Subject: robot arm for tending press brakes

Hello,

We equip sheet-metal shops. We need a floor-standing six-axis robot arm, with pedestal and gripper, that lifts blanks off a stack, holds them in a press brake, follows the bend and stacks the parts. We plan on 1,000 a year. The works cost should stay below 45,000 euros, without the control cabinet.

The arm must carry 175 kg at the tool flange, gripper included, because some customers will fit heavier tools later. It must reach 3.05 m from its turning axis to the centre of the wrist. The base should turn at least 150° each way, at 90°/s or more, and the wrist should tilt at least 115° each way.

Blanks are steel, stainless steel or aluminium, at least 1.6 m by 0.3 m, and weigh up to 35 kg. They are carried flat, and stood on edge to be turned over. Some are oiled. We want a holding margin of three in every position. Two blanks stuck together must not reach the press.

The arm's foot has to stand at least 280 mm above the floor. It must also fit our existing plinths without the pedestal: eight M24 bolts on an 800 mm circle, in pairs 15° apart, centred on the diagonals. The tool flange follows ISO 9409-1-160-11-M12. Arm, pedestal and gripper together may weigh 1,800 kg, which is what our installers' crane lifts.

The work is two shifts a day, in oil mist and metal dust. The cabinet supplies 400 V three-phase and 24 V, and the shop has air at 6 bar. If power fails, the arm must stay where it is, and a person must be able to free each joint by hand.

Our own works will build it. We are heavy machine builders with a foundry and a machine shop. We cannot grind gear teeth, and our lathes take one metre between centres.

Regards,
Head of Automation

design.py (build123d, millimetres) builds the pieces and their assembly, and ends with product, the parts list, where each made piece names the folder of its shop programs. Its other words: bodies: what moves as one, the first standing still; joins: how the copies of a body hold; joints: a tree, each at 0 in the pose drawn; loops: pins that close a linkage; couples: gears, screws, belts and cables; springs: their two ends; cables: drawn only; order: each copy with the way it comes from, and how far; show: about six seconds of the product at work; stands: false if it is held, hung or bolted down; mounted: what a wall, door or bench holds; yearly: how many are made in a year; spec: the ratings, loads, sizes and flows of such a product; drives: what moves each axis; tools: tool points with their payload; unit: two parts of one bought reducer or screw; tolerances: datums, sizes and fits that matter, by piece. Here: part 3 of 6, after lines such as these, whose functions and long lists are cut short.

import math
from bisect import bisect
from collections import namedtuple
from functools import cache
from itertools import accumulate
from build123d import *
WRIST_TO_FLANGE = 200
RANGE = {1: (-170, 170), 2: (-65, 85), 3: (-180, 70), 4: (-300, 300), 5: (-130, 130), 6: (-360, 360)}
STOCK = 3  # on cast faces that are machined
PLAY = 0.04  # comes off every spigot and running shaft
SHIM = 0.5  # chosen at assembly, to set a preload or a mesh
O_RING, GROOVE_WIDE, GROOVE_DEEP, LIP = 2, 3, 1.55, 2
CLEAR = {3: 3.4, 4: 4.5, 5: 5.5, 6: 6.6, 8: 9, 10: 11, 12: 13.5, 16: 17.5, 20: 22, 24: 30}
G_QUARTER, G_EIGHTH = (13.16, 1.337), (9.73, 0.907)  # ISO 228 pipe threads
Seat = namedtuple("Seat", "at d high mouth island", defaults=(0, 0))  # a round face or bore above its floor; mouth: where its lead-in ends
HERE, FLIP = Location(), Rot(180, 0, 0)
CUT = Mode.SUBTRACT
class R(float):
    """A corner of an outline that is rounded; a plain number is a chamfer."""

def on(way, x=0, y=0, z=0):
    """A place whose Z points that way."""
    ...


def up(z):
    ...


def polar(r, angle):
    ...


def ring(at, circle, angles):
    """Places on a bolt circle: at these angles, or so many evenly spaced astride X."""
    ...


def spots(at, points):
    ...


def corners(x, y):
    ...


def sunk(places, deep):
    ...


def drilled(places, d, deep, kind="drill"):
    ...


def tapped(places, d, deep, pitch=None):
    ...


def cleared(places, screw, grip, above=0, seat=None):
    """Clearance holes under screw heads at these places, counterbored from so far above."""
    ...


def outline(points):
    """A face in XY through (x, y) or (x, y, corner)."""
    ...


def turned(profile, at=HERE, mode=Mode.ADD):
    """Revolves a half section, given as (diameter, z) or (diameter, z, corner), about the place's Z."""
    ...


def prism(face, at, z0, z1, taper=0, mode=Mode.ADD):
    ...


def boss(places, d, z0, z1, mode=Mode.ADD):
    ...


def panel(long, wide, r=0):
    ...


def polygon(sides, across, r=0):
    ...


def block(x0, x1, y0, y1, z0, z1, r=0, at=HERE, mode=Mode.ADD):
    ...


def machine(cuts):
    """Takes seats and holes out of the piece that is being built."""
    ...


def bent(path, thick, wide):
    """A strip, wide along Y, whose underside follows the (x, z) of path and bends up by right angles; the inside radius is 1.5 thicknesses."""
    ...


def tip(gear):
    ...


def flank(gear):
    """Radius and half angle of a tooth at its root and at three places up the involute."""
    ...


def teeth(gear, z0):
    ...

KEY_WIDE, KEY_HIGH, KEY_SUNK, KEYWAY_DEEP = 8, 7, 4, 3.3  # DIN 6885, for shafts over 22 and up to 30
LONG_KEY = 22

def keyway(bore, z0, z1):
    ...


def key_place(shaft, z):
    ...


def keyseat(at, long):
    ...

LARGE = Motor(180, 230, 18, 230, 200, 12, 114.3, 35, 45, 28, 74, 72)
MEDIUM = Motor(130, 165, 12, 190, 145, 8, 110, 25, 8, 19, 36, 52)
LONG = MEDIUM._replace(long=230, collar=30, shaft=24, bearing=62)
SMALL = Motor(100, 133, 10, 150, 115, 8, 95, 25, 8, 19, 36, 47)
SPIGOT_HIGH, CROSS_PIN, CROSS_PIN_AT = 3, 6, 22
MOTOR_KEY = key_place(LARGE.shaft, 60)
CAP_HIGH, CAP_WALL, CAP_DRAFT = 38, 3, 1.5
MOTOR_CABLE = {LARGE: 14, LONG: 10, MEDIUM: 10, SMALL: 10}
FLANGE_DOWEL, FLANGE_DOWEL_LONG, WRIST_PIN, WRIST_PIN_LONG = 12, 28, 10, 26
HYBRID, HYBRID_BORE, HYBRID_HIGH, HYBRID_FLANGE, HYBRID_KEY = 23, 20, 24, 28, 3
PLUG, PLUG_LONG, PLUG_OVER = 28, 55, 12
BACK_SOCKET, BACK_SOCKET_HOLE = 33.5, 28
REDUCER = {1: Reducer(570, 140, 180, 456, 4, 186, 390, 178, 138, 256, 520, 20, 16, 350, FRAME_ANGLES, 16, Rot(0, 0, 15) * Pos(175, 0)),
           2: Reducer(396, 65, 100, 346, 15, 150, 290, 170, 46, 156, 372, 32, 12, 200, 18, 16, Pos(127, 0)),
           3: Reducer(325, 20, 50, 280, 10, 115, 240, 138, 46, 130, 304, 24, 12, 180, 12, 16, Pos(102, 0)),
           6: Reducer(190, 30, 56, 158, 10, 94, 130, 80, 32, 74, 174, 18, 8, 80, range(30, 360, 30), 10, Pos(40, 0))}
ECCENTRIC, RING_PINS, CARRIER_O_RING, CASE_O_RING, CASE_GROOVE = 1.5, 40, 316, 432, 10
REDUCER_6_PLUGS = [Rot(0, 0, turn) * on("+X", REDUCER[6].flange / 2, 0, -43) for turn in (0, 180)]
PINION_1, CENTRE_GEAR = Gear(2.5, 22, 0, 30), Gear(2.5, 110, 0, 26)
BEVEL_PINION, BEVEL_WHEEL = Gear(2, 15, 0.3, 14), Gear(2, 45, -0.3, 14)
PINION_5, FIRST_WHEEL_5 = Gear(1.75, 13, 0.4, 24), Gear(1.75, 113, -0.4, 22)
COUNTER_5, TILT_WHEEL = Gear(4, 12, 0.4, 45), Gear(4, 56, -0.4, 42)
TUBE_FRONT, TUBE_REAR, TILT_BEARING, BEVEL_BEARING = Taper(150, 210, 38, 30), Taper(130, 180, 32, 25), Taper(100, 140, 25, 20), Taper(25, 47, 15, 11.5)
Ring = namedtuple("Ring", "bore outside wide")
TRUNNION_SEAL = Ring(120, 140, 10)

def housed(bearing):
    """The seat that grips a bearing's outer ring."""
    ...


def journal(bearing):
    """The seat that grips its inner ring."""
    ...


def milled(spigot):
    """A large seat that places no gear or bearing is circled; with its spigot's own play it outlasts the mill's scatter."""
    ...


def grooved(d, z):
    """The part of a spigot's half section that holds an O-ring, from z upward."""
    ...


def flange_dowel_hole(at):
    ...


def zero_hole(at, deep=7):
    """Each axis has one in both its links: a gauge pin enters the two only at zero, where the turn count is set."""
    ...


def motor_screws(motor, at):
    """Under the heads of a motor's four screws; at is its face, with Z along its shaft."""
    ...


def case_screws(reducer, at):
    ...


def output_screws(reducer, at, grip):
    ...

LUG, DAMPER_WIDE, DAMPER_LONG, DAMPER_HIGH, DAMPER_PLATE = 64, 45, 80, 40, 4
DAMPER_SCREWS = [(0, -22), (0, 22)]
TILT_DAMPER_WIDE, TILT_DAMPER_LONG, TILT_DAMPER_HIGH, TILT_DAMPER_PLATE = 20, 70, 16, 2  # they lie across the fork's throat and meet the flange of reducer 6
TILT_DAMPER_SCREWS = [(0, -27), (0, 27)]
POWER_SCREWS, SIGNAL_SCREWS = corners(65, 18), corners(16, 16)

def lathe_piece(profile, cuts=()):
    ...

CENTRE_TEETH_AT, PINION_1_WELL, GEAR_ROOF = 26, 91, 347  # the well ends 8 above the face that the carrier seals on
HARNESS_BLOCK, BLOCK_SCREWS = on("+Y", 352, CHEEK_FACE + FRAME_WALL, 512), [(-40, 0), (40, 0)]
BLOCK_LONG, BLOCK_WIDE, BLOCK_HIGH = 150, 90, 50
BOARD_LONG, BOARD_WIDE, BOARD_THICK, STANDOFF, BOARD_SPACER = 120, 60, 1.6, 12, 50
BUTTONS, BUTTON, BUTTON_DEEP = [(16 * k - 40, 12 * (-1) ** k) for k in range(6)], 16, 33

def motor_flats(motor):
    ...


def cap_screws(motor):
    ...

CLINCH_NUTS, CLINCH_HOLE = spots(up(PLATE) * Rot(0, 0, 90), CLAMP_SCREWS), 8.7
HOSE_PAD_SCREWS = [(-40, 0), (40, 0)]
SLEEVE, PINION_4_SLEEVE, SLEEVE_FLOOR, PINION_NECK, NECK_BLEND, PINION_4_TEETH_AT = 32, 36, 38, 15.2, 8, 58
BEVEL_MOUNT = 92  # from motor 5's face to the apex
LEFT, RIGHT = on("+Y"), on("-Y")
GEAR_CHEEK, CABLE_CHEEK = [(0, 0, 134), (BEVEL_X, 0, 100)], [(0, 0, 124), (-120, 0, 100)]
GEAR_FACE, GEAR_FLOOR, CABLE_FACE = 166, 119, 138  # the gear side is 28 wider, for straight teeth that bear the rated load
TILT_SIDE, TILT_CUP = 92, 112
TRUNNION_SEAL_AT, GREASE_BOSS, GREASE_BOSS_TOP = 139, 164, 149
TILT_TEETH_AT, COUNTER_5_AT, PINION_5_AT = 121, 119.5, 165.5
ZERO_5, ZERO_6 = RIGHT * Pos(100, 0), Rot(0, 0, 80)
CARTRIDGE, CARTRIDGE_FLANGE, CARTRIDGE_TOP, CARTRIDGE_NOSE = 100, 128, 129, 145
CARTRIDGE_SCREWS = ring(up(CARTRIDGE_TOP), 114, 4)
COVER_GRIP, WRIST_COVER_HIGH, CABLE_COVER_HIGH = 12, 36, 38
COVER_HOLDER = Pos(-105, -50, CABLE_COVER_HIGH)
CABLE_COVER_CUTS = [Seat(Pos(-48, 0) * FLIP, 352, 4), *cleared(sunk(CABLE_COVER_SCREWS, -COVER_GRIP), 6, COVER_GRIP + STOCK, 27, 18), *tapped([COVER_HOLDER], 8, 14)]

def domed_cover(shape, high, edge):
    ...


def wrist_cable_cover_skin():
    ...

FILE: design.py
def wrist_cable_cover_room():
    with BuildPart() as room:
        add(domed_cover([(x, y, r - 21) for x, y, r in CABLE_CHEEK], CABLE_COVER_HIGH - 6, 10))
        turned([(0, -22), (20, -22), (24, 0), (0, 0)], COVER_HOLDER, CUT)
    return room.part


def make_wrist_cable_cover():
    with BuildPart() as cover:
        add(wrist_cable_cover_skin())
        add(wrist_cable_cover_room(), mode=CUT)
        machine(CABLE_COVER_CUTS)
    return cover.part


CONE_BACK, CONE_SHOULDER, TILT_WHEEL_POCKET = TILT_CUP + TILT_BEARING.wide, 114, 192
TILT_HUB, TILT_HUB_FACE, TILT_PILOT, TILT_WEB, TILT_WHEEL_TOP = 86, 125, 30, 149, TILT_TEETH_AT + TILT_WHEEL.wide
TILT_WHEEL_BLANK = [(TILT_PILOT, TILT_HUB_FACE), (TILT_HUB, TILT_HUB_FACE), (TILT_HUB, CONE_BACK), (CONE_SHOULDER, CONE_BACK), (CONE_SHOULDER, CONE_BACK + 1),
                    (TILT_WHEEL_POCKET, CONE_BACK + 1), (TILT_WHEEL_POCKET, TILT_TEETH_AT), (tip(TILT_WHEEL), TILT_TEETH_AT), (tip(TILT_WHEEL), TILT_WHEEL_TOP),
                    (TILT_WHEEL_POCKET, TILT_WHEEL_TOP, 0.5), (TILT_WHEEL_POCKET, TILT_WEB, 2), (TILT_PILOT, TILT_WEB, 0.5)]
TILT_CIRCLE, TILT_GRIP, TILT_DOWEL, TILT_DOWEL_LONG = 64, 44, 16, 70
TILT_CLOCK = Rot(0, 0, 30)  # with the wrist tilted by 60 degrees a dowel lies under the first wheel's rim, and a straight driver passes that to every screw
TILT_WHEEL_SCREWS, TRUNNION_SCREWS = ring(TILT_CLOCK * up(TILT_SIDE + TILT_GRIP), TILT_CIRCLE, (0, 45, 135, 180, 225, 315)), ring(up(TILT_SIDE + 42), 78, 6)
TILT_DOWELS = ring(TILT_CLOCK, TILT_CIRCLE, 2)
TILT_WHEEL_OILWAYS = drilled(ring(up(TILT_WEB), 150, 4), 10, 12)
TILT_WHEEL_CUTS = [*cleared(TILT_WHEEL_SCREWS, 12, 11, 13), *drilled(sunk(TILT_DOWELS, -TILT_WEB), TILT_DOWEL, 26, "ream"), *TILT_WHEEL_OILWAYS]
GEAR_TRUNNION = [(0, TILT_SIDE), (journal(TILT_BEARING), TILT_SIDE, 1), (journal(TILT_BEARING), CONE_BACK - 1, 1), (0, CONE_BACK - 1)]
GEAR_TRUNNION_CUTS = [Seat(up(TILT_HUB_FACE), TILT_HUB + 2, 12, island=TILT_PILOT - PLAY), *cleared(sunk(TILT_WHEEL_SCREWS, 11), 12, TILT_HUB_FACE - TILT_SIDE),
                      *drilled(sunk(TILT_DOWELS, -TILT_HUB_FACE), TILT_DOWEL, 35, "ream")]
TRUNNION_BORE, TRUNNION_END = 50, GREASE_BOSS_TOP + 1
TRUNNION = [(TRUNNION_BORE, TILT_SIDE, 2), (journal(TILT_BEARING), TILT_SIDE, 1), (journal(TILT_BEARING), CONE_BACK + SHIM), (TRUNNION_SEAL.bore, CONE_BACK + SHIM, 0.5),
            (TRUNNION_SEAL.bore, TRUNNION_END, 2), (TRUNNION_BORE, TRUNNION_END, 5)]
TRUNNION_CUTS = cleared(TRUNNION_SCREWS, 8, 42, TRUNNION_END - TILT_SIDE - 42)
CARTRIDGE_FOOT = 52
BEVEL_CUPS = [up(CARTRIDGE_NOSE - BEVEL_BEARING.wide), up(CARTRIDGE_FOOT + BEVEL_BEARING.wide) * FLIP]
BEVEL_CARTRIDGE = [(housed(BEVEL_BEARING), CARTRIDGE_FOOT + 2, 1), (64, CARTRIDGE_FOOT + 2, 1), (64, 80), (CARTRIDGE - PLAY, 98), (CARTRIDGE - PLAY, GEAR_FLOOR + SHIM), (CARTRIDGE_FLANGE, GEAR_FLOOR + SHIM, 0.5), (CARTRIDGE_FLANGE, CARTRIDGE_TOP, 1),
                   (64, CARTRIDGE_TOP), (64, CARTRIDGE_NOSE, 1), (housed(BEVEL_BEARING), CARTRIDGE_NOSE, 1), (housed(BEVEL_BEARING), CARTRIDGE_NOSE - BEVEL_BEARING.wide), (41, CARTRIDGE_NOSE - BEVEL_BEARING.wide),
                   (41, CARTRIDGE_FOOT + BEVEL_BEARING.wide), (housed(BEVEL_BEARING), CARTRIDGE_FOOT + BEVEL_BEARING.wide)]
CARTRIDGE_OILWAYS = drilled(ring(up(CARTRIDGE_TOP), 82, 8), 12, 50)  # the bevel chamber fills and drains by the gear cover's plugs
BEVEL_CARTRIDGE_CUTS = [*cleared(CARTRIDGE_SCREWS, 6, CARTRIDGE_TOP - GEAR_FLOOR), *CARTRIDGE_OILWAYS]
BEVEL_HUB_FACE, BEVEL_SHOULDER, BEVEL_NECK = 18, 30, 19.5
BEVEL_SHAFT_NECK = [(BEVEL_SHOULDER, -18), (BEVEL_NECK, -13, R(NECK_BLEND)), (BEVEL_NECK, 0)]
BEVEL_SHAFT_END = BEVEL_HUB_FACE + 2 * SHIM - PINION_5_AT
BEVEL_SHAFT = [(0, BEVEL_SHAFT_END), (journal(BEVEL_BEARING), BEVEL_SHAFT_END, 1), (journal(BEVEL_BEARING), CARTRIDGE_NOSE - PINION_5_AT), (BEVEL_SHOULDER, CARTRIDGE_NOSE - PINION_5_AT),
               *BEVEL_SHAFT_NECK, (tip(PINION_5), 0), (tip(PINION_5), PINION_5.wide), (0, PINION_5.wide)]
BEVEL_KEY = key_place(journal(BEVEL_BEARING), BEVEL_SHAFT_END + 16)
BEVEL_SHAFT_CUTS = tapped([on("-Z", z=BEVEL_SHAFT_END)], 8, 22)


def make_tilt_wheel():
    with BuildPart() as wheel:
        turned(TILT_WHEEL_BLANK)
        machine(TILT_WHEEL_CUTS)
        teeth(TILT_WHEEL, TILT_TEETH_AT)
    return wheel.part


def make_gear_trunnion():
    return lathe_piece(GEAR_TRUNNION, GEAR_TRUNNION_CUTS)


def make_bevel_shim():
    with BuildPart() as shim:
        boss(HERE, CARTRIDGE_FLANGE + 4, 0, SHIM)
        boss(HERE, CARTRIDGE + 0.5, 0, SHIM, CUT)
        boss(sunk(CARTRIDGE_SCREWS, CARTRIDGE_TOP), CLEAR[6], 0, SHIM, CUT)
    return shim.part


def make_trunnion():
    return lathe_piece(TRUNNION, TRUNNION_CUTS)


def make_bevel_cartridge():
    return lathe_piece(BEVEL_CARTRIDGE, BEVEL_CARTRIDGE_CUTS)


def make_bevel_shaft():
    with BuildPart() as shaft:
        turned(BEVEL_SHAFT)
        keyseat(BEVEL_KEY, LONG_KEY)
        teeth(PINION_5, 0)
        machine(BEVEL_SHAFT_CUTS)
    return shaft.part


SHIELD_THICK, SHIELD_SCREWS = 1, [(0, -45), (0, 45)]
HEAT_SHIELD_PATH = [(-22, 14), (-22, 0), (22, 0), (22, 14)]
SHIELD_PLACE = on("-X", -motor_flats(MEDIUM) / 2, 0, -110)


def make_heat_shield():
    with BuildPart() as shield:
        bent(HEAT_SHIELD_PATH, SHIELD_THICK, 110)
        boss(spots(HERE, SHIELD_SCREWS), CLEAR[4], 0, SHIELD_THICK, CUT)
    return shield.part


DISC_BACK, TILT_BACK = 170, -108
REDUCER_6 = on("+X", DISC_BACK)
MOTOR_6 = REDUCER_6 * up(-REDUCER[6].tail) * Rot(0, 0, 180)
TILT_FRONT = DISC_BACK - REDUCER[6].back
TILT_CAP_SCREWS = ring(up(COVER_GRIP), 148, 4)
TILT_ZEROS = [*zero_hole(ZERO_5 * up(95)), *zero_hole(on("+X", TILT_FRONT - 12) * ZERO_6 * on("+X", 95))]
TILT_HOUSING_CUTS = [Seat(on("+X", TILT_FRONT), 196, 4), Seat(on("+X", 74), milled(REDUCER[6].body), 41, TILT_FRONT - 74), *tapped(sunk(case_screws(REDUCER[6], REDUCER_6), 26), 8, 17),
                     Seat(on("-X", TILT_BACK), 170, 4), *tapped([on("-X", TILT_BACK) * at for at in sunk(TILT_CAP_SCREWS, COVER_GRIP)], 6, 16),
                     *(seat for side in (LEFT, RIGHT) for seat in (Seat(side * up(TILT_SIDE + 3), 128, 4), Seat(side * up(TILT_SIDE), milled(journal(TILT_BEARING) + PLAY), 4, 3))),
                     *tapped([LEFT * at for at in sunk(TILT_WHEEL_SCREWS, TILT_GRIP)], 12, 19), *drilled([LEFT * up(TILT_SIDE) * at for at in TILT_DOWELS], TILT_DOWEL, 18, "ream"),
                     *tapped([RIGHT * at for at in sunk(TRUNNION_SCREWS, 42)], 8, 16), Seat(RIGHT * up(60), TRUNNION_BORE, 33), *TILT_ZEROS]
TILT_CAP_CUTS = [Seat(FLIP, 170, 4), *cleared(TILT_CAP_SCREWS, 6, COVER_GRIP + STOCK, 22, 16)]


def tilt_housing_skin():
    with BuildPart() as housing:
        turned([(0, TILT_BACK - STOCK), (162, TILT_BACK - STOCK), (162, 45, R(40)), (190, 78, R(20)), (190, TILT_FRONT + STOCK), (0, TILT_FRONT + STOCK)], on("+X"))
        for side in (LEFT, RIGHT):
            turned([(0, 20), (140, 20), (122, TILT_SIDE + 3 + STOCK), (0, TILT_SIDE + 3 + STOCK)], side)
    return housing.part


def tilt_housing_room():
    with BuildPart() as room:
        turned([(0, -130), (136, -130), (136, -80), (142, -70), (142, 77), (152, 77), (152, 140), (0, 140)], on("+X"))
        boss(LEFT, 96, 59, 80, CUT)  # keeps the wheel's screw holes blind, and its oil from motor 6
    return room.part


def make_tilt_housing():
    with BuildPart() as housing:
        add(tilt_housing_skin())
        add(tilt_housing_room(), mode=CUT)
        machine(TILT_HOUSING_CUTS)
    return housing.part


def tilt_cap_skin():
    return lathe_piece([(0, -STOCK), (163, -STOCK), (158, 32, R(24)), (0, 32)])


def tilt_cap_room():
    return lathe_piece([(0, -STOCK), (126, -STOCK), (122, 25, R(12)), (0, 25)])


def make_tilt_cap():
    with BuildPart() as cap:
        add(tilt_cap_skin())
        add(tilt_cap_room(), mode=CUT)
        machine(TILT_CAP_CUTS)
    return cap.part


# The tool flange is ISO 9409-1-160-11-M12; z = 0 is its face.
FLANGE, FLANGE_CIRCLE, FLANGE_RECESS = 200, 160, 100
DISC_THICK = WRIST_TO_FLANGE - DISC_BACK
FLANGE_HOLES, FLANGE_PIN = ring(HERE, FLANGE_CIRCLE, range(120, 421, 30)), Rot(0, 0, 90) * Pos(FLANGE_CIRCLE / 2, 0)
TOOL_DISC = [(0, -DISC_THICK), (REDUCER[6].carrier, -DISC_THICK), (REDUCER[6].carrier, -DISC_THICK - 8, 1), (FLANGE, -DISC_THICK - 8, 2), (FLANGE, 0, 1), (FLANGE_RECESS, 0, 1), (FLANGE_RECESS, -8), (0, -8)]
DISC_SCREWS = output_screws(REDUCER[6], up(-DISC_THICK), 11)
DISC_PIN_HOLES = [*drilled([up(-DISC_THICK) * REDUCER[6].dowel * FLIP], WRIST_PIN, 15, "ream"), *zero_hole(ZERO_6 * on("+X", FLANGE / 2, 0, -28))]
TOOL_DISC_CUTS = [*cleared(DISC_SCREWS, 10, 11, 11), *tapped(FLANGE_HOLES, 12, 21), *flange_dowel_hole(FLANGE_PIN), *DISC_PIN_HOLES]


def make_tool_disc():
    return lathe_piece(TOOL_DISC, TOOL_DISC_CUTS)


# ---------------------------------------------------------------- hose package

HOSE, HOLDER_HIGH, HOLDER_WIDE, POST_LONG = 38, 35, 30, 40
HOLDER_EYE = on("+X", -HOLDER_WIDE / 2, 0, HOLDER_HIGH)
HOSE_POST = [(0, -16), (12, -16, 1.2), (12, -3), (9.4, -3), (9.4, 0), (24, 0, 0.5), (24, POST_LONG, 1), (0, POST_LONG)]
HOSE_POST_CUTS = [*tapped([up(POST_LONG)], 8, 14), *drilled([on("+X", 12, 0, 12)], 6, 25)]  # the cross hole takes a tommy bar
BRACKET_THICK, BRACKET_SIDE = 5, 44
HOSE_BRACKET_PATH = [(-24, 0), (BRACKET_SIDE, 0), (BRACKET_SIDE, 152)]
BRACKET_FACE = on("+X", BRACKET_SIDE)
JUNCTION_BOX, REGULATOR = BRACKET_FACE * Pos(14, 46), BRACKET_FACE * Pos(-84, 108) * Rot(0, 0, 29)
JUNCTION_SCREWS, REGULATOR_SCREWS = [(-40, 0), (40, 0)], [(0, -12), (0, 12)]


def make_hose_post():
    return lathe_piece(HOSE_POST, HOSE_POST_CUTS)


def make_hose_bracket():
    with BuildPart() as bracket:
        bent(HOSE_BRACKET_PATH, BRACKET_THICK, 280)
        prism(outline([(-62, -5), (62, -5), (62, 96, R(10)), (-128, 152, R(8)), (-62, 30)]), on("+X"), -40, 60, mode=Mode.INTERSECT)
        boss(spots(Rot(0, 0, 90), HOSE_PAD_SCREWS), CLEAR[8], 0, BRACKET_THICK, CUT)
        boss(spots(JUNCTION_BOX, JUNCTION_SCREWS) + spots(REGULATOR, REGULATOR_SCREWS), CLEAR[6], -BRACKET_THICK, 0, CUT)
    return bracket.part


# ---------------------------------------------------------------- gripper: z up from the tool flange, x along the beams

ADAPTER_THICK, NECK, NECK_WALL, NECK_LONG, DECK_THICK = 18, 114.3, 6, 159, 15
BEAM_TOP = -ADAPTER_THICK - NECK_LONG - DECK_THICK
BEAM_LONG, BEAM_WIDE, BEAM_HIGH, BEAM_APART = 1360, 40, 80, 100
SLOT_LIP, SLOT_DEEP, BEAM_CORE = 4.5, 12.2, 6.8
CUP_PITCH, CUP_ROWS, CUPS_A_ROW = 320, 200, 5
ADAPTER_FLANGE = [(80, -6, 1), (FLANGE_RECESS - PLAY, -6, 1), (FLANGE_RECESS - PLAY, 0), (FLANGE - 2, 0, 1), (FLANGE - 2, ADAPTER_THICK, 1), (80, ADAPTER_THICK, 1)]
ADAPTER_FLANGE_CUTS = [*cleared(sunk(FLANGE_HOLES, -ADAPTER_THICK), 12, ADAPTER_THICK), *drilled([FLANGE_PIN * up(ADAPTER_THICK)], FLANGE_DOWEL, ADAPTER_THICK + 2, "ream")]
DECK_SCREWS = [*corners(100, BEAM_APART / 2), *corners(255, BEAM_APART / 2)]
VALVE_BOX, EJECTOR, UNIT_SCREWS = Pos(-180, 0), Pos(165, 0), [(-45, 0), (45, 0)]
DECK_CUTS = cleared(sunk(spots(HERE, DECK_SCREWS) + spots(VALVE_BOX, UNIT_SCREWS) + spots(EJECTOR, UNIT_SCREWS), -DECK_THICK), 8, DECK_THICK)
BEAM_CORES = [(0, -BEAM_HIGH / 4), (0, BEAM_HIGH / 4)]
BEAM_SLOTS = [Pos(x, y) * Rot(0, 0, turn) for x, y, turn in ((0, BEAM_HIGH / 2, 0), (0, -BEAM_HIGH / 2, 180), *((x, y, -90 if x > 0 else 90) for x, y in corners(BEAM_WIDE / 2, BEAM_HIGH / 4)))]
BEAM_CUTS = tapped(spots(on("+X", BEAM_LONG / 2), BEAM_CORES) + spots(on("-X", -BEAM_LONG / 2), BEAM_CORES), 8, 20)
BEAM_END_THICK, BEAM_END_SCREWS = 8, corners(BEAM_APART / 2, BEAM_HIGH / 4)
CUP_OUT = (CUP_ROWS - BEAM_APART - BEAM_WIDE) / 2
CUP_BRACKET_THICK, CUP_BRACKET_DROP = 4, 12
CUP_BRACKET_PATH = [(-18, 0), (CUP_OUT, 0), (CUP_OUT, BEAM_HIGH + CUP_BRACKET_DROP - 6)]
CUP_BRACKET_SCREWS = [on("-X", CUP_OUT - CUP_BRACKET_THICK, 0, CUP_BRACKET_DROP + BEAM_HIGH * k / 4) for k in (1, 3)]
STEM_DROP, STEM_TOP = 42, 20
CUP_STEM = [(6, -STEM_DROP), (21, -STEM_DROP, 1), (21, 0, 0.5), (13.6, 0), (13.6, 3), (16, 3), (16, STEM_TOP, 1), (6, STEM_TOP)]
CUP_STEM_CUTS = [*tapped([on("-Z", z=-STEM_DROP)], G_QUARTER[0], 13, G_QUARTER[1]), *tapped([up(STEM_TOP)], G_EIGHTH[0], 9, G_EIGHTH[1])]


def make_adapter_flange():
    return lathe_piece(ADAPTER_FLANGE, ADAPTER_FLANGE_CUTS)


def make_adapter_neck():
    with BuildPart() as neck:
        boss(HERE, NECK, 0, NECK_LONG)
        boss(HERE, NECK - 2 * NECK_WALL, 0, NECK_LONG, CUT)
    return neck.part


def make_adapter_deck():
    with BuildPart() as deck:
        half = [(275, 70, R(10)), (130, 70, R(20)), (75, 102, R(20)), (-75, 102, R(20)), (-130, 70, R(20)), (-275, 70, R(10))]
        prism(outline(half + [(-x, -y, r) for x, y, r in half]), HERE, 0, DECK_THICK)
        boss(HERE, 80, 0, DECK_THICK, CUT)
        boss(ring(HERE, FLANGE_CIRCLE, range(0, 360, 30)), 20, 0, DECK_THICK, CUT)  # a driver reaches the flange screws
        machine(DECK_CUTS)
    return deck.part


def make_beam():
    half = [(4.1, 1), (4.1, -SLOT_LIP), (10, -SLOT_LIP), (10, -7), (4.8, -SLOT_DEEP)]
    with BuildPart() as beam:
        prism(panel(BEAM_WIDE, BEAM_HIGH, 4), on("+X"), -BEAM_LONG / 2, BEAM_LONG / 2)
        for at in BEAM_SLOTS:
            prism(outline(half + [(-x, y) for x, y in half[::-1]]), on("+X") * at, -BEAM_LONG / 2, BEAM_LONG / 2, mode=CUT)
        prism(panel(36, 16, 2), on("+X"), -BEAM_LONG / 2, BEAM_LONG / 2, mode=CUT)
        for at in spots(on("+X"), corners(BEAM_WIDE / 2 - 5, BEAM_HIGH / 2 - 5)):
            prism(panel(7, 7, 2), at, -BEAM_LONG / 2, BEAM_LONG / 2, mode=CUT)
        boss(spots(on("+X"), BEAM_CORES), BEAM_CORE, -BEAM_LONG / 2, BEAM_LONG / 2, CUT)
        machine(BEAM_CUTS)
    return beam.part


def make_beam_end_plate():
    with BuildPart() as plate:
        prism(panel(190, BEAM_HIGH + 10, 6), HERE, 0, BEAM_END_THICK)
        boss(spots(HERE, BEAM_END_SCREWS), CLEAR[8], 0, BEAM_END_THICK, CUT)
    return plate.part


def make_cup_bracket():
    with BuildPart() as bracket:
        bent(CUP_BRACKET_PATH, CUP_BRACKET_THICK, 36)
        boss(HERE, 16.5, 0, CUP_BRACKET_THICK, CUT)
        boss(CUP_BRACKET_SCREWS, CLEAR[8], -CUP_BRACKET_THICK, 0, CUT)
    return bracket.part


def make_cup_stem():
    return lathe_piece(CUP_STEM, CUP_STEM_CUTS)


# ---------------------------------------------------------------- bought parts

IN_GROOVE = up(O_RING / 2 - GROOVE_DEEP)


def motor_o_ring(motor):
    return {LARGE: 127, LONG: 120, MEDIUM: 120, SMALL: 84}[motor]


def sealing_face(motor):
    return SPIGOT_HIGH if motor is SMALL else 0


def groove(d, z, at=HERE):
    turned([(d - GROOVE_WIDE, z), (d + GROOVE_WIDE, z), (d + GROOVE_WIDE, z - GROOVE_DEEP), (d - GROOVE_WIDE, z - GROOVE_DEEP)], at, CUT)


def o_ring(d):
    with BuildPart() as seal:
        Torus(d / 2, O_RING / 2)
    return seal.part


def keyed_socket(at, long, wide):
    """A pocket whose one blunt corner takes a plug one way only."""
    (x, y), *others = corners(long / 2, wide / 2)
    prism(outline([(x, y, wide / 3), *others]), at, -6, 0, mode=CUT)


def hybrid_socket(mouth, long=HYBRID_HIGH, flange=4):
    """A keyed barrel behind that place, with four power and ten signal contacts."""
    boss(mouth, HYBRID, -long, 0)
    if flange:
        prism(panel(HYBRID_FLANGE, HYBRID_FLANGE, 3), mouth, -long, flange - long)
    boss(mouth, HYBRID_BORE, -PLUG_OVER, 0, CUT)
    prism(panel(HYBRID_KEY, 2), mouth * Pos(0, HYBRID_BORE / 2), -PLUG_OVER, 0)
    boss(ring(mouth, 13, (23, 68, 112, 157)), 2, -PLUG_OVER - 6, -PLUG_OVER, CUT)
    boss(spots(mouth, [(2.5 * k, y) for k in range(-2, 3) for y in (-4, -6.5)]), 1, -PLUG_OVER - 6, -PLUG_OVER, CUT)


def make_hybrid_plug():
    end = PLUG_LONG - PLUG_OVER
    with BuildPart() as plug:
        turned([(0, -PLUG_OVER), (HYBRID_BORE - 0.2, -PLUG_OVER, 0.5), (HYBRID_BORE - 0.2, 0), (HYBRID, 0), (HYBRID, -PLUG_OVER), (PLUG, -PLUG_OVER, 1), (PLUG, 8, 0.5),
                (PLUG - 2, 8), (PLUG - 2, end - 12), (PLUG - 5, end - 12), (PLUG - 5, end, 2), (0, end)])
        prism(panel(HYBRID_KEY + 0.2, 2.2), Pos(0, HYBRID_BORE / 2), -PLUG_OVER, 0, mode=CUT)
    return plug.part


def socket_mouth(motor):
    if motor is MEDIUM:
        return Pos(BACK_SOCKET, 0, -motor.long - CAP_HIGH - 20) * FLIP
    if motor is SMALL:  # it lies across the back, behind the resolver
        return on("+X", -13, 0, -motor.long - 32)
    return on("+X", motor_flats(motor) / 2 + HYBRID_HIGH, 0, 24 - motor.long)


def motor_seal_size(motor):
    """It sits flush in the spigot, open toward the gearbox, and keeps the oil from bearing, winding and brake."""
    return Ring(motor.collar, motor.collar + 12, 7)


def motor_seal(motor):
    return lip_seal(motor_seal_size(motor))


def motor_housing(motor):
    flats, room, back, seal = motor_flats(motor), 0.84 * motor.size, up(-motor.long) * FLIP, motor_seal_size(motor)
    with BuildPart() as housing:
        prism(panel(motor.size, motor.size), HERE, -motor.flange, 0)
        boss(HERE, motor.corner, -motor.flange, 0, Mode.INTERSECT)
        prism(polygon(8, flats, 8), HERE, -motor.long, -motor.flange)
        turned([(0, 0), (motor.spigot - PLAY, 0), (motor.spigot - PLAY, SPIGOT_HIGH, 0.5), (0, SPIGOT_HIGH)])
        if motor is MEDIUM:
            block(27, 44, -10, 10, 0, 18, 2, back)
            hybrid_socket(socket_mouth(motor), CAP_HIGH + 2, 0)
        elif motor is SMALL:
            block(-46, -27, -13, 13, 0, 45, 2, back)
            hybrid_socket(socket_mouth(motor), flange=0)
        else:
            hybrid_socket(socket_mouth(motor))
        turned([(0, 4), (motor.collar + 1, 4), (motor.collar + 1, -6), (motor.bearing, -6), (motor.bearing, -20), (room, -20), (room, 18 - motor.long), (motor.bearing, 18 - motor.long),
                (motor.bearing, 4 - motor.long), (motor.collar + 1, 4 - motor.long), (motor.collar + 1, -motor.long), (0, -motor.long)], mode=CUT)
        boss(up(SPIGOT_HIGH), seal.outside, -seal.wide, 0, CUT)
        groove(motor_o_ring(motor), sealing_face(motor))
        boss(motor_screws(motor, HERE), CLEAR[motor.screw], -motor.flange, 0, CUT)
        for hole in motor_threads(motor):
            boss(hole.at, hole.d, -hole.deep, 0, CUT)
    return housing.part


def motor_threads(motor):
    cover = tapped([up(-motor.long) * FLIP * at for at in sunk(cap_screws(motor), CAP_HIGH)], 5, 14)
    return {LARGE: cover, LONG: cover, MEDIUM: cover + tapped(spots(SHIELD_PLACE, SHIELD_SCREWS), 4, 6.5), SMALL: []}[motor]


def motor_stator(motor):
    outer, inner, end = 0.84 * motor.size, 0.5 * motor.size + 2, -0.64 * motor.long
    return lathe_piece([(inner, -36), (inner + 6, -24, R(3)), (outer - 6, -24, R(3)), (outer, -36), (outer, end + 12), (outer - 6, end, R(3)), (inner + 6, end, R(3)), (inner, end + 12)])


def motor_rotor(motor):
    collar, magnets, back = motor.collar - PLAY, 0.5 * motor.size, 18.05 - motor.long
    with BuildPart() as rotor:
        turned([(0, motor.shaft_long), (motor.shaft, motor.shaft_long, 1), (motor.shaft, motor.collar_long), (collar, motor.collar_long), (collar, -20.05), (collar + 6, -20.05), (collar + 6, -36), (magnets, -36),
                (magnets, 12 - 0.64 * motor.long), (collar + 6, 12 - 0.64 * motor.long), (collar + 6, back), (collar, back), (collar, -motor.long - 14), (0, -motor.long - 14)])
        if motor is LARGE:
            keyseat(MOTOR_KEY, LONG_KEY)
            boss(up(motor.shaft_long), 8, -22, 0, CUT)
        else:
            boss(on("+X", z=CROSS_PIN_AT), CROSS_PIN, -20, 20, CUT)
    return rotor.part


def motor_brake(motor):
    outer, inner, front, back = 0.78 * motor.size, motor.collar + 7, -0.68 * motor.long, 18 - motor.long
    return lathe_piece([(inner, front), (outer, front), (outer, front - 5), (outer - 14, front - 5), (outer - 14, front - 10), (outer, front - 10), (outer, back), (inner, back)])


def motor_resolver(motor):
    return lathe_piece([(motor.collar + 1, -motor.long), (52, -motor.long), (52, -motor.long - 16, 1), (motor.collar + 1, -motor.long - 16)])


def plain_ring(size, edge=0.5):
    return lathe_piece([(size.bore, 0, edge), (size.outside, 0, edge), (size.outside, size.wide, edge), (size.bore, size.wide, edge)])


def motor_bearing(motor):
    return plain_ring(Ring(motor.collar, motor.bearing, 14))


def reducer_main_bearing(axis):
    carrier, race = REDUCER[axis].carrier, reducer_levels(REDUCER[axis])[0]
    return plain_ring(Ring(carrier - 2 * race, carrier + 1, race))


def reducer_seal_size(reducer):
    return Ring(reducer.carrier - PLAY, reducer.carrier + 16, 6)


def reducer_seal(axis):
    return lip_seal(reducer_seal_size(REDUCER[axis]))


def reducer_o_ring(axis):
    """On the carrier's face for axis 1, on the case's spigot for axes 2 and 3."""
    return o_ring(CARRIER_O_RING if axis == 1 else REDUCER[axis].body - 2 * GROOVE_DEEP + O_RING)


def reducer_levels(reducer):
    """The main bearings' section, and the z of their outer sides."""
    return round(0.055 * reducer.carrier), -round(0.21 * reducer.long), -round(0.8 * reducer.long)


def reducer_case(axis):
    r = REDUCER[axis]
    (race, front, back), seal = reducer_levels(r), reducer_seal_size(r)
    outside = [(r.body - PLAY, -r.nose, 1), (r.body - PLAY, -r.front), (r.flange, -r.front, 1), (r.flange, -r.back, 1), (r.body - PLAY, -r.back),
               *grooved(r.body - PLAY, -r.back - CASE_GROOVE)[::-1] * (axis != 6), (r.body - PLAY, -r.tail, 1)]
    if axis == 1:
        outside = [(r.body, -r.nose, 2), (r.body, -66, R(20)), (530, -92, R(40)), (r.flange, -150, R(20)), (r.flange, -r.back, 1), (400 - PLAY, -r.back), (400 - PLAY, -r.tail, 1)]
    end = [(SMALL.spigot, -r.tail), (SMALL.spigot, SPIGOT_HIGH - r.tail), (36, SPIGOT_HIGH - r.tail), (36, 12 - r.tail), (r.carrier + 1, 12 - r.tail)] if axis == 6 else [(r.carrier + 1, -r.tail)]
    with BuildPart() as case:
        turned([*outside, *end, (r.carrier + 1, back + race), (r.carrier - race, back + race), (r.carrier - race, front - race), (r.carrier + 1, front - race),
                (r.carrier + 1, -r.nose - seal.wide), (seal.outside, -r.nose - seal.wide), (seal.outside, -r.nose)])
        boss(ring(HERE, r.carrier - race, RING_PINS), 0.4 * race, back + race + 1, front - race - 1)
        machine(cleared(case_screws(r, HERE), r.screw, r.back - r.front, 70 * (axis == 1), 30))
        if axis == 6:
            boss(ring(up(-r.tail), SMALL.circle, 4), SMALL.screw, 0, 12, CUT)
            machine([*tapped(REDUCER_6_PLUGS, 10, 10, 1), *drilled(REDUCER_6_PLUGS, 5, 35)])
        if axis == 1:
            groove(CASE_O_RING, r.back, FLIP)
    return case.part


def reducer_carrier(axis):
    r = REDUCER[axis]
    race, front, back = reducer_levels(r)
    outer, seat, rear = r.carrier - PLAY, r.carrier - 2 * race - PLAY, -0.87 * r.long
    with BuildPart() as carrier:
        turned([(0, 0), (outer, 0, 0.5), (outer, front + 0.03), (seat, front + 0.03), (seat, front - race), (0, front - race)])
        boss(ring(HERE, r.cranks, (60, 180, 300)), 0.18 * r.carrier, back, front)
        turned([(0, back + race), (seat, back + race), (seat, back - 0.03), (outer, back - 0.03), (outer, rear), (0, rear)])
        boss(HERE, r.bore, -r.long, 0 if axis == 1 else front, CUT)
        boss(ring(HERE, r.cranks, (0, 120, 240)), 0.11 * r.carrier, -r.long, front - 2, CUT)
        boss(output_screws(r, HERE, 0), r.out_screw, front + 1, 0, CUT)
        boss(r.dowel, WRIST_PIN if axis == 6 else FLANGE_DOWEL, -15, 0, CUT)
        if axis == 1:
            groove(CARRIER_O_RING, 0)
    return carrier.part


def disc_levels(reducer):
    race, front, back = reducer_levels(reducer)
    return back + race + 1, (front + back) / 2, front - race - 1

def reducer_disc(axis):
    r = REDUCER[axis]
    (low, middle, _), race = disc_levels(r), reducer_levels(r)[0]
    rim = r.carrier - 1.4 * race - 2 * ECCENTRIC - 1
    with BuildPart() as disc:
        boss(HERE, rim, low, middle - 1)
        boss(ring(HERE, rim + 0.2 * race, RING_PINS - 1), 0.5 * race, low, middle, CUT)  # lobes
        boss(HERE, r.bore + 2 * ECCENTRIC + 1, low, middle, CUT)
        boss(ring(HERE, r.cranks, (60, 180, 300)), 0.18 * r.carrier + 2 * ECCENTRIC + 2, low, middle, CUT)
        boss(ring(HERE, r.cranks, (0, 120, 240)), 0.16 * r.carrier, low, middle, CUT)
    return disc.part


def reducer_crank(axis):
    r = REDUCER[axis]
    low, middle, high = disc_levels(r)
    with BuildPart() as crank:
        boss(HERE, 0.11 * r.carrier, -r.long, reducer_levels(r)[1] - 2)
        boss(Pos(ECCENTRIC, 0), 0.16 * r.carrier, low, middle)
        boss(Pos(-ECCENTRIC, 0), 0.16 * r.carrier, middle, high)
        boss(HERE, r.cranks - r.bore + 1, -r.long, -0.89 * r.long)  # planet wheel
    return crank.part


def make_centre_gear():
    with BuildPart() as gear:
        turned([(124, -REDUCER[1].long), (REDUCER[1].bore - PLAY, -REDUCER[1].long), (REDUCER[1].bore - PLAY, 0.05), (160, 0.05), (160, CENTRE_TEETH_AT),
                (tip(CENTRE_GEAR), CENTRE_TEETH_AT), (tip(CENTRE_GEAR), CENTRE_TEETH_AT + CENTRE_GEAR.wide), (124, CENTRE_TEETH_AT + CENTRE_GEAR.wide)])
        teeth(CENTRE_GEAR, CENTRE_TEETH_AT)
    return gear.part


def input_gear(axis, motor, reach):
    """Drawn from the motor's face."""
    outer, floor = REDUCER[axis].bore - 2, motor.shaft_long + 1
    with BuildPart() as gear:
        turned([(motor.shaft, motor.collar_long, 0.5), (outer, motor.collar_long, 1), (outer, reach, 2), (0, reach), (0, floor), (motor.shaft, floor)])
        if motor is LARGE:
            keyway(motor.shaft, motor.collar_long, floor)
            machine(cleared([up(floor + 8)], 8, 8, reach - floor - 8))
        else:
            boss(on("+X", z=CROSS_PIN_AT), CROSS_PIN, -20, 20, CUT)
    return gear.part


def bevel_teeth(gear, mate):
    """Adds the toothed cone of a straight bevel gear, below its apex at the origin."""
    cone = math.atan2(gear.teeth, mate.teeth)
    slant, virtual = gear.module * math.hypot(gear.teeth, mate.teeth) / 2, gear._replace(teeth=gear.teeth / math.cos(cone))
    pitch, shrink = virtual.module * virtual.teeth / 2, 1 - gear.wide / slant
    side = [(x - pitch, y - 0.04) for x, y in (polar(*p) for p in flank(virtual))]
    side = [(side[0][0] - 1, side[0][1]), *side[1:]]
    tooth = side + [(x, -y) for x, y in side[::-1]]
    along = Rot(0, -math.degrees(cone), 0)
    root = (along * Pos(side[0][0] + 1, 0, -slant - 0.5)).position
    turned([(0, root.Z), (2 * root.X, root.Z), (2 * root.X * (shrink - 0.03), root.Z * (shrink - 0.03)), (0, root.Z * (shrink - 0.03))])
    one = Solid.make_loft([outline([(x * f, y * f) for x, y in tooth]).outer_wire().moved(along * up(-slant * f)) for f in (1, shrink)], ruled=True)
    add([one.moved(Rot(0, 0, 360 * k / gear.teeth)) for k in range(gear.teeth)])


def make_bevel_pinion():
    with BuildPart() as pinion:
        bevel_teeth(BEVEL_PINION, BEVEL_WHEEL)
        turned([(MEDIUM.shaft, MEDIUM.collar_long, 0.5), (SLEEVE, MEDIUM.collar_long, 1), (SLEEVE, 41), (24, 44), (24, 48), (0, 48), (0, SLEEVE_FLOOR), (MEDIUM.shaft, SLEEVE_FLOOR)], up(-BEVEL_MOUNT))
        boss(on("+X", z=CROSS_PIN_AT - BEVEL_MOUNT), CROSS_PIN, -20, 20, CUT)
    return pinion.part


def make_bevel_wheel():
    with BuildPart() as wheel:
        bevel_teeth(BEVEL_WHEEL, BEVEL_PINION)
        turned([(0, -17), (80, -17), (87, -20), (82, -28), (44, -30), (44, 2 - CARTRIDGE_FOOT), (34, 2 - CARTRIDGE_FOOT), (34, -CARTRIDGE_FOOT), (0, -CARTRIDGE_FOOT)])
        boss(HERE, 50, -BEVEL_HUB_FACE, 0, CUT)
        boss(HERE, journal(BEVEL_BEARING), -CARTRIDGE_FOOT, 0, CUT)
        keyway(journal(BEVEL_BEARING), -CARTRIDGE_FOOT, 0)
    return wheel.part


def raceway(size, z):
    return size.outside - (size.outside - size.bore) * (0.4 - 0.24 * z / size.cup)


def taper_cup(size):
    return lathe_piece([(raceway(size, 0), 0), (size.outside, 0, 1), (size.outside, size.cup), (raceway(size, size.cup), size.cup)])


def taper_cone(size):
    """With its rollers, drawn as one ring."""
    rib = size.bore + 0.4 * (size.outside - size.bore)
    return lathe_piece([(size.bore, 1), (raceway(size, 1) - PLAY, 1), (raceway(size, size.cup) - PLAY, size.cup), (rib, size.cup + 2), (rib, size.wide), (size.bore, size.wide, 1)])


TAPER_ROLLER_BEARING_BORE = 25  # bore
TAPER_ROLLER_BEARING_OD = 47  # outside diameter
TAPER_ROLLER_BEARING_T = 15  # width in all, back to back
TAPER_ROLLER_BEARING_B = 15  # width of the inner ring
TAPER_ROLLER_BEARING_CW = 11.5  # width of the outer ring
TAPER_ROLLER_BEARING_RI = 0.6  # inner ring: corner radius at the back, smallest
TAPER_ROLLER_BEARING_RO = 0.6  # outer ring: corner radius at the back, smallest
TAPER_ROLLER_BEARING_ROLLER = 5.2  # roller diameter, middle
TAPER_ROLLER_BEARING_N = 19  # rollers
TAPER_ROLLER_BEARING_ANGLE = 15.996  # outer raceway from the axis
TAPER_ROLLER_BEARING_LEAN = 13.995  # roller axis from the shaft's axis
TAPER_ROLLER_BEARING_APEX = -65.17  # height where the cones meet
TAPER_ROLLER_BEARING_S = 74.429  # from there to the roller's middle


def make_taper_roller_bearing_outer_ring():
    slope = math.tan(math.radians(TAPER_ROLLER_BEARING_ANGLE))
    with BuildPart() as ring:
        Cylinder(TAPER_ROLLER_BEARING_OD / 2, TAPER_ROLLER_BEARING_CW, align=(Align.CENTER, Align.CENTER, Align.MIN))
        fillet(ring.edges().filter_by(GeomType.CIRCLE).sort_by(Axis.Z)[0], TAPER_ROLLER_BEARING_RO)
        Cone(0.04 - TAPER_ROLLER_BEARING_APEX * slope, 0.04 + (TAPER_ROLLER_BEARING_CW - TAPER_ROLLER_BEARING_APEX) * slope, TAPER_ROLLER_BEARING_CW, align=(Align.CENTER, Align.CENTER, Align.MIN), mode=Mode.SUBTRACT)
    return ring.part


def make_taper_roller_bearing_inner_ring():
    half = math.radians(TAPER_ROLLER_BEARING_ANGLE - TAPER_ROLLER_BEARING_LEAN)  # the roller's own taper
    slope = math.tan(math.radians(TAPER_ROLLER_BEARING_LEAN) - half)
    long = 0.68 * TAPER_ROLLER_BEARING_B
    low, high = TAPER_ROLLER_BEARING_T - 0.87 * TAPER_ROLLER_BEARING_B, TAPER_ROLLER_BEARING_T - 0.19 * TAPER_ROLLER_BEARING_B  # the raceway lies between two ribs
    r_low, r_high = (low - TAPER_ROLLER_BEARING_APEX) * slope + 0.05, (high - TAPER_ROLLER_BEARING_APEX) * slope + 0.05
    cage = (TAPER_ROLLER_BEARING_BORE + TAPER_ROLLER_BEARING_OD) / 4 + 0.2 * TAPER_ROLLER_BEARING_ROLLER
    flare = 0.41 * TAPER_ROLLER_BEARING_B * math.tan(math.radians(TAPER_ROLLER_BEARING_LEAN))
    with BuildPart() as ring:
        with Locations((0, 0, (low + high) / 2)):
            Cone(cage - flare, cage + flare, 0.82 * TAPER_ROLLER_BEARING_B)
            Cone(cage - flare - 0.12 * TAPER_ROLLER_BEARING_ROLLER, cage + flare - 0.12 * TAPER_ROLLER_BEARING_ROLLER, 0.82 * TAPER_ROLLER_BEARING_B, mode=Mode.SUBTRACT)
        with Locations(*[Rot(0, 0, 360 * k / TAPER_ROLLER_BEARING_N) * Pos(0, 0, TAPER_ROLLER_BEARING_APEX) * Rot(0, TAPER_ROLLER_BEARING_LEAN, 0) * Pos(0, 0, TAPER_ROLLER_BEARING_S) for k in range(TAPER_ROLLER_BEARING_N)]):
            Cone((TAPER_ROLLER_BEARING_S - long / 2) * math.tan(half), (TAPER_ROLLER_BEARING_S + long / 2) * math.tan(half), long)
        with BuildSketch(Plane.XZ):
            Polygon((TAPER_ROLLER_BEARING_BORE / 2, TAPER_ROLLER_BEARING_T - TAPER_ROLLER_BEARING_B), (r_low + 0.12 * TAPER_ROLLER_BEARING_ROLLER, TAPER_ROLLER_BEARING_T - TAPER_ROLLER_BEARING_B), (r_low + 0.12 * TAPER_ROLLER_BEARING_ROLLER, low), (r_low, low), (r_high, high),
                    (r_high + 0.35 * TAPER_ROLLER_BEARING_ROLLER, high), (r_high + 0.35 * TAPER_ROLLER_BEARING_ROLLER, TAPER_ROLLER_BEARING_T), (TAPER_ROLLER_BEARING_BORE / 2, TAPER_ROLLER_BEARING_T), align=None)
        revolve(axis=Axis.Z)
        fillet(ring.edges().filter_by(GeomType.CIRCLE).group_by(Axis.Z)[-1].sort_by(SortBy.RADIUS)[0], TAPER_ROLLER_BEARING_RI)
    return ring.part


COUNTER_TAPER_BORE = 25  # bore
COUNTER_TAPER_OD = 52  # outside diameter
COUNTER_TAPER_T = 16.25  # width in all, back to back
COUNTER_TAPER_B = 15  # width of the inner ring
COUNTER_TAPER_CW = 13  # width of the outer ring
COUNTER_TAPER_RI = 1  # inner ring: corner radius at the back, smallest
COUNTER_TAPER_RO = 1.0  # outer ring: corner radius at the back, smallest
COUNTER_TAPER_ROLLER = 6.3  # roller diameter, middle
COUNTER_TAPER_N = 16  # rollers
COUNTER_TAPER_ANGLE = 13.856  # outer raceway from the axis
COUNTER_TAPER_LEAN = 11.921  # roller axis from the shaft's axis
COUNTER_TAPER_APEX = -82.886  # height where the cones meet
COUNTER_TAPER_S = 93.196  # from there to the roller's middle


def make_counter_taper_outer_ring():
    slope = math.tan(math.radians(COUNTER_TAPER_ANGLE))
    with BuildPart() as ring:
        Cylinder(COUNTER_TAPER_OD / 2, COUNTER_TAPER_CW, align=(Align.CENTER, Align.CENTER, Align.MIN))
        fillet(ring.edges().filter_by(GeomType.CIRCLE).sort_by(Axis.Z)[0], COUNTER_TAPER_RO)
        Cone(0.04 - COUNTER_TAPER_APEX * slope, 0.04 + (COUNTER_TAPER_CW - COUNTER_TAPER_APEX) * slope, COUNTER_TAPER_CW, align=(Align.CENTER, Align.CENTER, Align.MIN), mode=Mode.SUBTRACT)
    return ring.part


def make_counter_taper_inner_ring():
    half = math.radians(COUNTER_TAPER_ANGLE - COUNTER_TAPER_LEAN)  # the roller's own taper
    slope = math.tan(math.radians(COUNTER_TAPER_LEAN) - half)
    long = 0.68 * COUNTER_TAPER_B
    low, high = COUNTER_TAPER_T - 0.87 * COUNTER_TAPER_B, COUNTER_TAPER_T - 0.19 * COUNTER_TAPER_B  # the raceway lies between two ribs
    r_low, r_high = (low - COUNTER_TAPER_APEX) * slope + 0.05, (high - COUNTER_TAPER_APEX) * slope + 0.05
    cage = (COUNTER_TAPER_BORE + COUNTER_TAPER_OD) / 4 + 0.2 * COUNTER_TAPER_ROLLER
    flare = 0.41 * COUNTER_TAPER_B * math.tan(math.radians(COUNTER_TAPER_LEAN))
    with BuildPart() as ring:
        with Locations((0, 0, (low + high) / 2)):
            Cone(cage - flare, cage + flare, 0.82 * COUNTER_TAPER_B)
            Cone(cage - flare - 0.12 * COUNTER_TAPER_ROLLER, cage + flare - 0.12 * COUNTER_TAPER_ROLLER, 0.82 * COUNTER_TAPER_B, mode=Mode.SUBTRACT)
        with Locations(*[Rot(0, 0, 360 * k / COUNTER_TAPER_N) * Pos(0, 0, COUNTER_TAPER_APEX) * Rot(0, COUNTER_TAPER_LEAN, 0) * Pos(0, 0, COUNTER_TAPER_S) for k in range(COUNTER_TAPER_N)]):
            Cone((COUNTER_TAPER_S - long / 2) * math.tan(half), (COUNTER_TAPER_S + long / 2) * math.tan(half), long)
        with BuildSketch(Plane.XZ):
            Polygon((COUNTER_TAPER_BORE / 2, COUNTER_TAPER_T - COUNTER_TAPER_B), (r_low + 0.12 * COUNTER_TAPER_ROLLER, COUNTER_TAPER_T - COUNTER_TAPER_B), (r_low + 0.12 * COUNTER_TAPER_ROLLER, low), (r_low, low), (r_high, high),
                    (r_high + 0.35 * COUNTER_TAPER_ROLLER, high), (r_high + 0.35 * COUNTER_TAPER_ROLLER, COUNTER_TAPER_T), (COUNTER_TAPER_BORE / 2, COUNTER_TAPER_T), align=None)
        revolve(axis=Axis.Z)
        fillet(ring.edges().filter_by(GeomType.CIRCLE).group_by(Axis.Z)[-1].sort_by(SortBy.RADIUS)[0], COUNTER_TAPER_RI)
    return ring.part


def lip_seal(size):
    bore, outside, wide = size
    return lathe_piece([(outside, 0, 0.5), (outside, wide), (bore + 2, wide), (bore - LIP, wide / 2), (bore - LIP, 2), (bore + 5, 1), (bore + 6, wide - 3), (outside - 5, wide - 3), (outside - 5, 0)])


def cap_screw(d, long):
    """ISO 4762."""
    head, key = {3: (5.5, 2.5), 4: (7, 3), 5: (8.5, 4), 6: (10, 5), 8: (13, 6), 10: (16, 8), 12: (18, 10), 16: (24, 14), 20: (30, 17)}[d]
    with BuildPart() as screw:
        turned([(0, -long), (d, -long, 0.1 * d), (d, 0), (head, 0), (head, d, 0.08 * d), (0, d)])
        prism(polygon(6, key), HERE, 0.45 * d, d, mode=CUT)
    return screw.part


def hex_bolt(d, long):
    """ISO 4017."""
    with BuildPart() as bolt:
        prism(polygon(6, 1.5 * d), HERE, 0, 0.625 * d)
        turned([(0, -long), (d, -long, 0.6), (d, 0), (0, 0)])
    return bolt.part


def hex_nut(d, across, high):
    with BuildPart() as nut:
        prism(polygon(6, across), HERE, 0, high)
        boss(HERE, d, 0, high, CUT)
    return nut.part


def make_clinch_nut():
    return lathe_piece([(6, -0.9), (CLINCH_HOLE, -0.9), (CLINCH_HOLE, 0), (11, 0), (11, 4), (6, 4)])


def socket_plug(d, long):
    with BuildPart() as plug:
        turned([(0, -long), (d, -long, 0.6), (d, 0), (0, 0)])
        prism(polygon(6, d / 2), HERE, -5, 0, mode=CUT)
    return plug.part


def make_air_socket():
    with BuildPart() as socket:
        prism(polygon(6, 22), HERE, 0, 6)
        turned([(0, -20), (16, -20, 1), (16, 6), (18, 6), (18, 20, 1), (0, 20)])
        boss(HERE, 10, -20, 20, CUT)
    return socket.part


def dowel(d, long):
    return lathe_piece([(0, 0), (d, 0, 0.1 * d), (d, long, 0.1 * d), (0, long)])


def diamond_pin(d, long):
    """Its round half is pressed in. The other bears on two lands across X: it clocks its mate, and leaves it 0.2 each way along X, toward the pilot or the round dowel."""
    head, half = d - PLAY, [(0.05 * d, -d / 2), (0.4 * d, 0), (0.05 * d, d / 2)]
    with BuildPart() as pin:
        turned([(0, 0), (d, 0, 0.1 * d), (d, long / 2), (head, long / 2), (head, long, 0.1 * d), (0, long)])
        prism(Face(Wire.make_circle(d), [outline(half + [(-x, -y) for x, y in half]).outer_wire()]), HERE, long / 2, long, mode=CUT)
    return pin.part


def parallel_key(long):
    with BuildPart() as key:
        prism(panel(KEY_WIDE, long, KEY_WIDE / 2), HERE, 0, KEY_HIGH)
    return key.part


def damper(wide, long, high, plate, holes):
    """A polyurethane block, bonded to the steel plate that its screws bear on."""
    with BuildPart() as buffer:
        prism(panel(wide, long, 4), HERE, 0, high)
        fillet(buffer.edges().group_by(Axis.Z)[-1], 2)
        machine(cleared(spots(up(plate), holes), 6, plate, high))
    return buffer.part


def make_damper():
    return damper(DAMPER_WIDE, DAMPER_LONG, DAMPER_HIGH, DAMPER_PLATE, DAMPER_SCREWS)


def make_tilt_damper():
    return damper(TILT_DAMPER_WIDE, TILT_DAMPER_LONG, TILT_DAMPER_HIGH, TILT_DAMPER_PLATE, TILT_DAMPER_SCREWS)


def make_power_socket():
    """A size 24B frame of six modules: motors 1 to 3 have one each, with three 40 A pins; the others have six 16 A pins."""
    modules, rows = [Pos(15 * k - 37.5, 0) for k in range(6)], (-10, 0, 10)
    with BuildPart() as socket:
        prism(panel(142, 46, 4), HERE, 0, 4)
        prism(panel(118, 43, 5), HERE, 4, 29)
        prism(panel(110, 34, 3), HERE, -16, 0)
        prism(panel(108, 33, 3), HERE, 12, 29, mode=CUT)
        boss([at * Pos(0, y) for at in modules[:3] for y in rows], 4, 12, 24)
        boss([at * Pos(x, y) for at in modules[3:] for x in (-3.5, 3.5) for y in rows], 2.5, 12, 24)
        boss(spots(HERE, POWER_SCREWS), CLEAR[4], 0, 4, CUT)
    return socket.part


def make_signal_socket():
    with BuildPart() as socket:
        prism(panel(42, 42, 4), HERE, 0, 4)
        boss(HERE, 29, -16, 22)
        boss(HERE, 24, 8, 22, CUT)
        boss(ring(HERE, 15, 8), 1.5, 8, 18)
        boss(spots(HERE, SIGNAL_SCREWS), CLEAR[4], 0, 4, CUT)
    return socket.part


def boxed_unit(long, wide, high, screws, d):
    """A closed case with a lid seam, tapped from below."""
    with BuildPart() as unit:
        prism(panel(long, wide, 6), HERE, 0, high - 8)
        prism(panel(long - 2, wide - 2, 5), HERE, high - 8, high - 7)
        prism(panel(long, wide, 6), HERE, high - 7, high)
        fillet(unit.edges().group_by(Axis.Z)[-1], 2)
        boss(spots(HERE, screws), d, 0, 12, CUT)
    return unit.part


BLOCK_PITCH, LEAD_PITCH, TRUNK_GLAND_LONG = 34, 12, 28
BLOCK_MOUTHS = {axis: Pos(BLOCK_PITCH * ((axis - 1) // 2) - 12, 20 * (-1) ** axis, BLOCK_HIGH + HYBRID_HIGH) for axis in RANGE}
BRAKE_SOCKETS, RESOLVER_SOCKETS = ([Pos(x, LEAD_PITCH * (k - 2), BLOCK_HIGH) for k in range(len(RANGE))] for x in (-35, -57))
SUPPLY_SOCKET, TRUNK_GLAND = Pos(-50, -3 * LEAD_PITCH, BLOCK_HIGH), on("-X", -BLOCK_LONG / 2, -18, 22)


def make_harness_block():
    """For each motor a hybrid socket, and keyed sockets for its brake and resolver leads; the power trunk comes in by a gland."""
    with BuildPart() as unit:
        add(boxed_unit(BLOCK_LONG, BLOCK_WIDE, BLOCK_HIGH, BLOCK_SCREWS, 6))
        prism(polygon(6, 36), TRUNK_GLAND, 0, 6)
        turned([(20, 6), (34, 6), (34, TRUNK_GLAND_LONG, R(6)), (20, TRUNK_GLAND_LONG)], TRUNK_GLAND)
        keyed_socket(SUPPLY_SOCKET, 21, 8)
        for mouth, brake, resolver in zip(BLOCK_MOUTHS.values(), BRAKE_SOCKETS, RESOLVER_SOCKETS):
            hybrid_socket(mouth)
            keyed_socket(brake, 8, 6)
            keyed_socket(resolver, 20, 6)
    return unit.part


def make_release_button():
    """Its cap is drawn in one with its body"""
    with BuildPart() as button:
        turned([(0, -26), (BUTTON - 2, -26), (BUTTON - 2, -15), (BUTTON, -15), (BUTTON, 0), (18, 0), (18, 2, 0.8), (13, 2), (13, 1), (12, 1), (12, 2.3, 0.25), (0, 2.3)])
        for x in (-4, 0, 4):  # break, common and make
            prism(panel(0.5, 2.8), Pos(x, 0), -BUTTON_DEEP, -26)
    return button.part


def make_board_spacer():
    with BuildPart() as spacer:
        prism(polygon(6, 5.5), HERE, 0, BOARD_SPACER)
        boss(HERE, 3, -6, 0)
        boss(HERE, 3, BOARD_SPACER - 6, BOARD_SPACER, CUT)
    return spacer.part


EJECTOR_PORTS = [(18 * k - 36, 14) for k in range(CUPS_A_ROW)]


def make_ejector():
    with BuildPart() as ejector:
        prism(panel(140, 60, 3), HERE, 0, 30)
        prism(outline([(-68, 30), (55, 30), (55, 52), (20, 58), (20, 84), (-68, 92)]), on("-Y"), -22, 22)
        boss(on("+X", 55, 0, 41), 20, 0, 30)  # silencer
        boss([on("-Y", x, 0, z) for x, z in EJECTOR_PORTS], 13, -38, 38)
        boss(spots(HERE, UNIT_SCREWS), 8, 0, 12, CUT)
    return ejector.part


def make_regulator():
    with BuildPart() as regulator:
        prism(panel(40, 44, 4), HERE, 0, 40)
        turned([(0, -70), (22, -70, R(8)), (26, -20), (30, 20), (30, 48, R(4)), (0, 48)], on("+Y", z=22))
        boss(spots(HERE, REGULATOR_SCREWS), 6, 0, 12, CUT)
    return regulator.part


def make_hose_holder():
    with BuildPart() as holder:
        prism(panel(30, 30, 4), HERE, 0, 16)
        turned([(0, 0), (HOSE + 20, 0, 3), (HOSE + 20, HOLDER_WIDE, 3), (0, HOLDER_WIDE)], HOLDER_EYE)
        block(-10, 10, -42, 42, HOLDER_HIGH - 7, HOLDER_HIGH + 7, 3)
        boss(HOLDER_EYE, HOSE + 2, 0, HOLDER_WIDE, CUT)
        boss(HERE, 8, -10, 0)
    return holder.part


def make_hose_gland():
    with BuildPart() as gland:
        prism(polygon(6, 50), HERE, 0, 10)
        turned([(0, -12), (32, -12), (32, 10), (48, 10), (48, 40, 3), (0, 40)])
        turned([(0, -12), (26, -12), (26, 14), (HOSE + 2, 14), (HOSE + 2, 40), (0, 40)], mode=CUT)
    return gland.part


def make_suction_cup():
    with BuildPart() as cup:
        prism(polygon(6, 17), HERE, -6, 0)
        turned([(0, 9.5), (G_QUARTER[0], 9.5), (G_QUARTER[0], -6), (22, -6), (24, -16), (53, -24, R(6)), (60, -36), (56, -36), (46, -29), (0, -27)])
        boss(HERE, 6, -36, 10, CUT)
    return cup.part


def make_push_in_fitting():
    with BuildPart() as fitting:
        prism(polygon(6, 13), HERE, 0, 8)
        turned([(0, -6), (G_EIGHTH[0], -6), (G_EIGHTH[0], 8), (12, 8), (12, 18, 1), (0, 18)])
        turned([(0, -6), (5, -6), (5, 4), (8, 4), (8, 18), (0, 18)], mode=CUT)
    return fitting.part


def make_slot_nut():
    half = [(3.9, 1.2), (3.9, 0), (6.75, 0), (6.75, -4), (4.35, -6.4)]
    with BuildPart() as nut:
        prism(outline(half + [(-x, y) for x, y in half[::-1]]), on("+X"), -10, 10)
        boss(HERE, 8, -7, 2, CUT)
    return nut.part


def grommet(bore, hole, wall):
    lip = hole + 3
    return lathe_piece([(bore, -2, 1), (lip, -2, 1), (lip, 0), (hole, 0), (hole, wall), (lip + 4, wall), (lip + 4, wall + 2, 1), (bore, wall + 2, 1)])


LEAD_LANES = {3: (-8, -8, MOTOR_CABLE[LARGE]), 4: (8, -8, MOTOR_CABLE[LONG]), 5: (-8, 8, MOTOR_CABLE[MEDIUM]), 6: (8, 8, MOTOR_CABLE[SMALL])}  # x, y and diameter of the motors' leads
TUBE_LANES = {5: (0, -8, MOTOR_CABLE[MEDIUM]), 6: (0, 8, MOTOR_CABLE[SMALL])}
SQUEEZE, LEAD_BUSH_LONG = 0.6, 20


def gripping_holes(lanes, z0, z1):
    for x, y, d in lanes:
        boss(Pos(x, y), d - SQUEEZE, z0, z1, CUT)
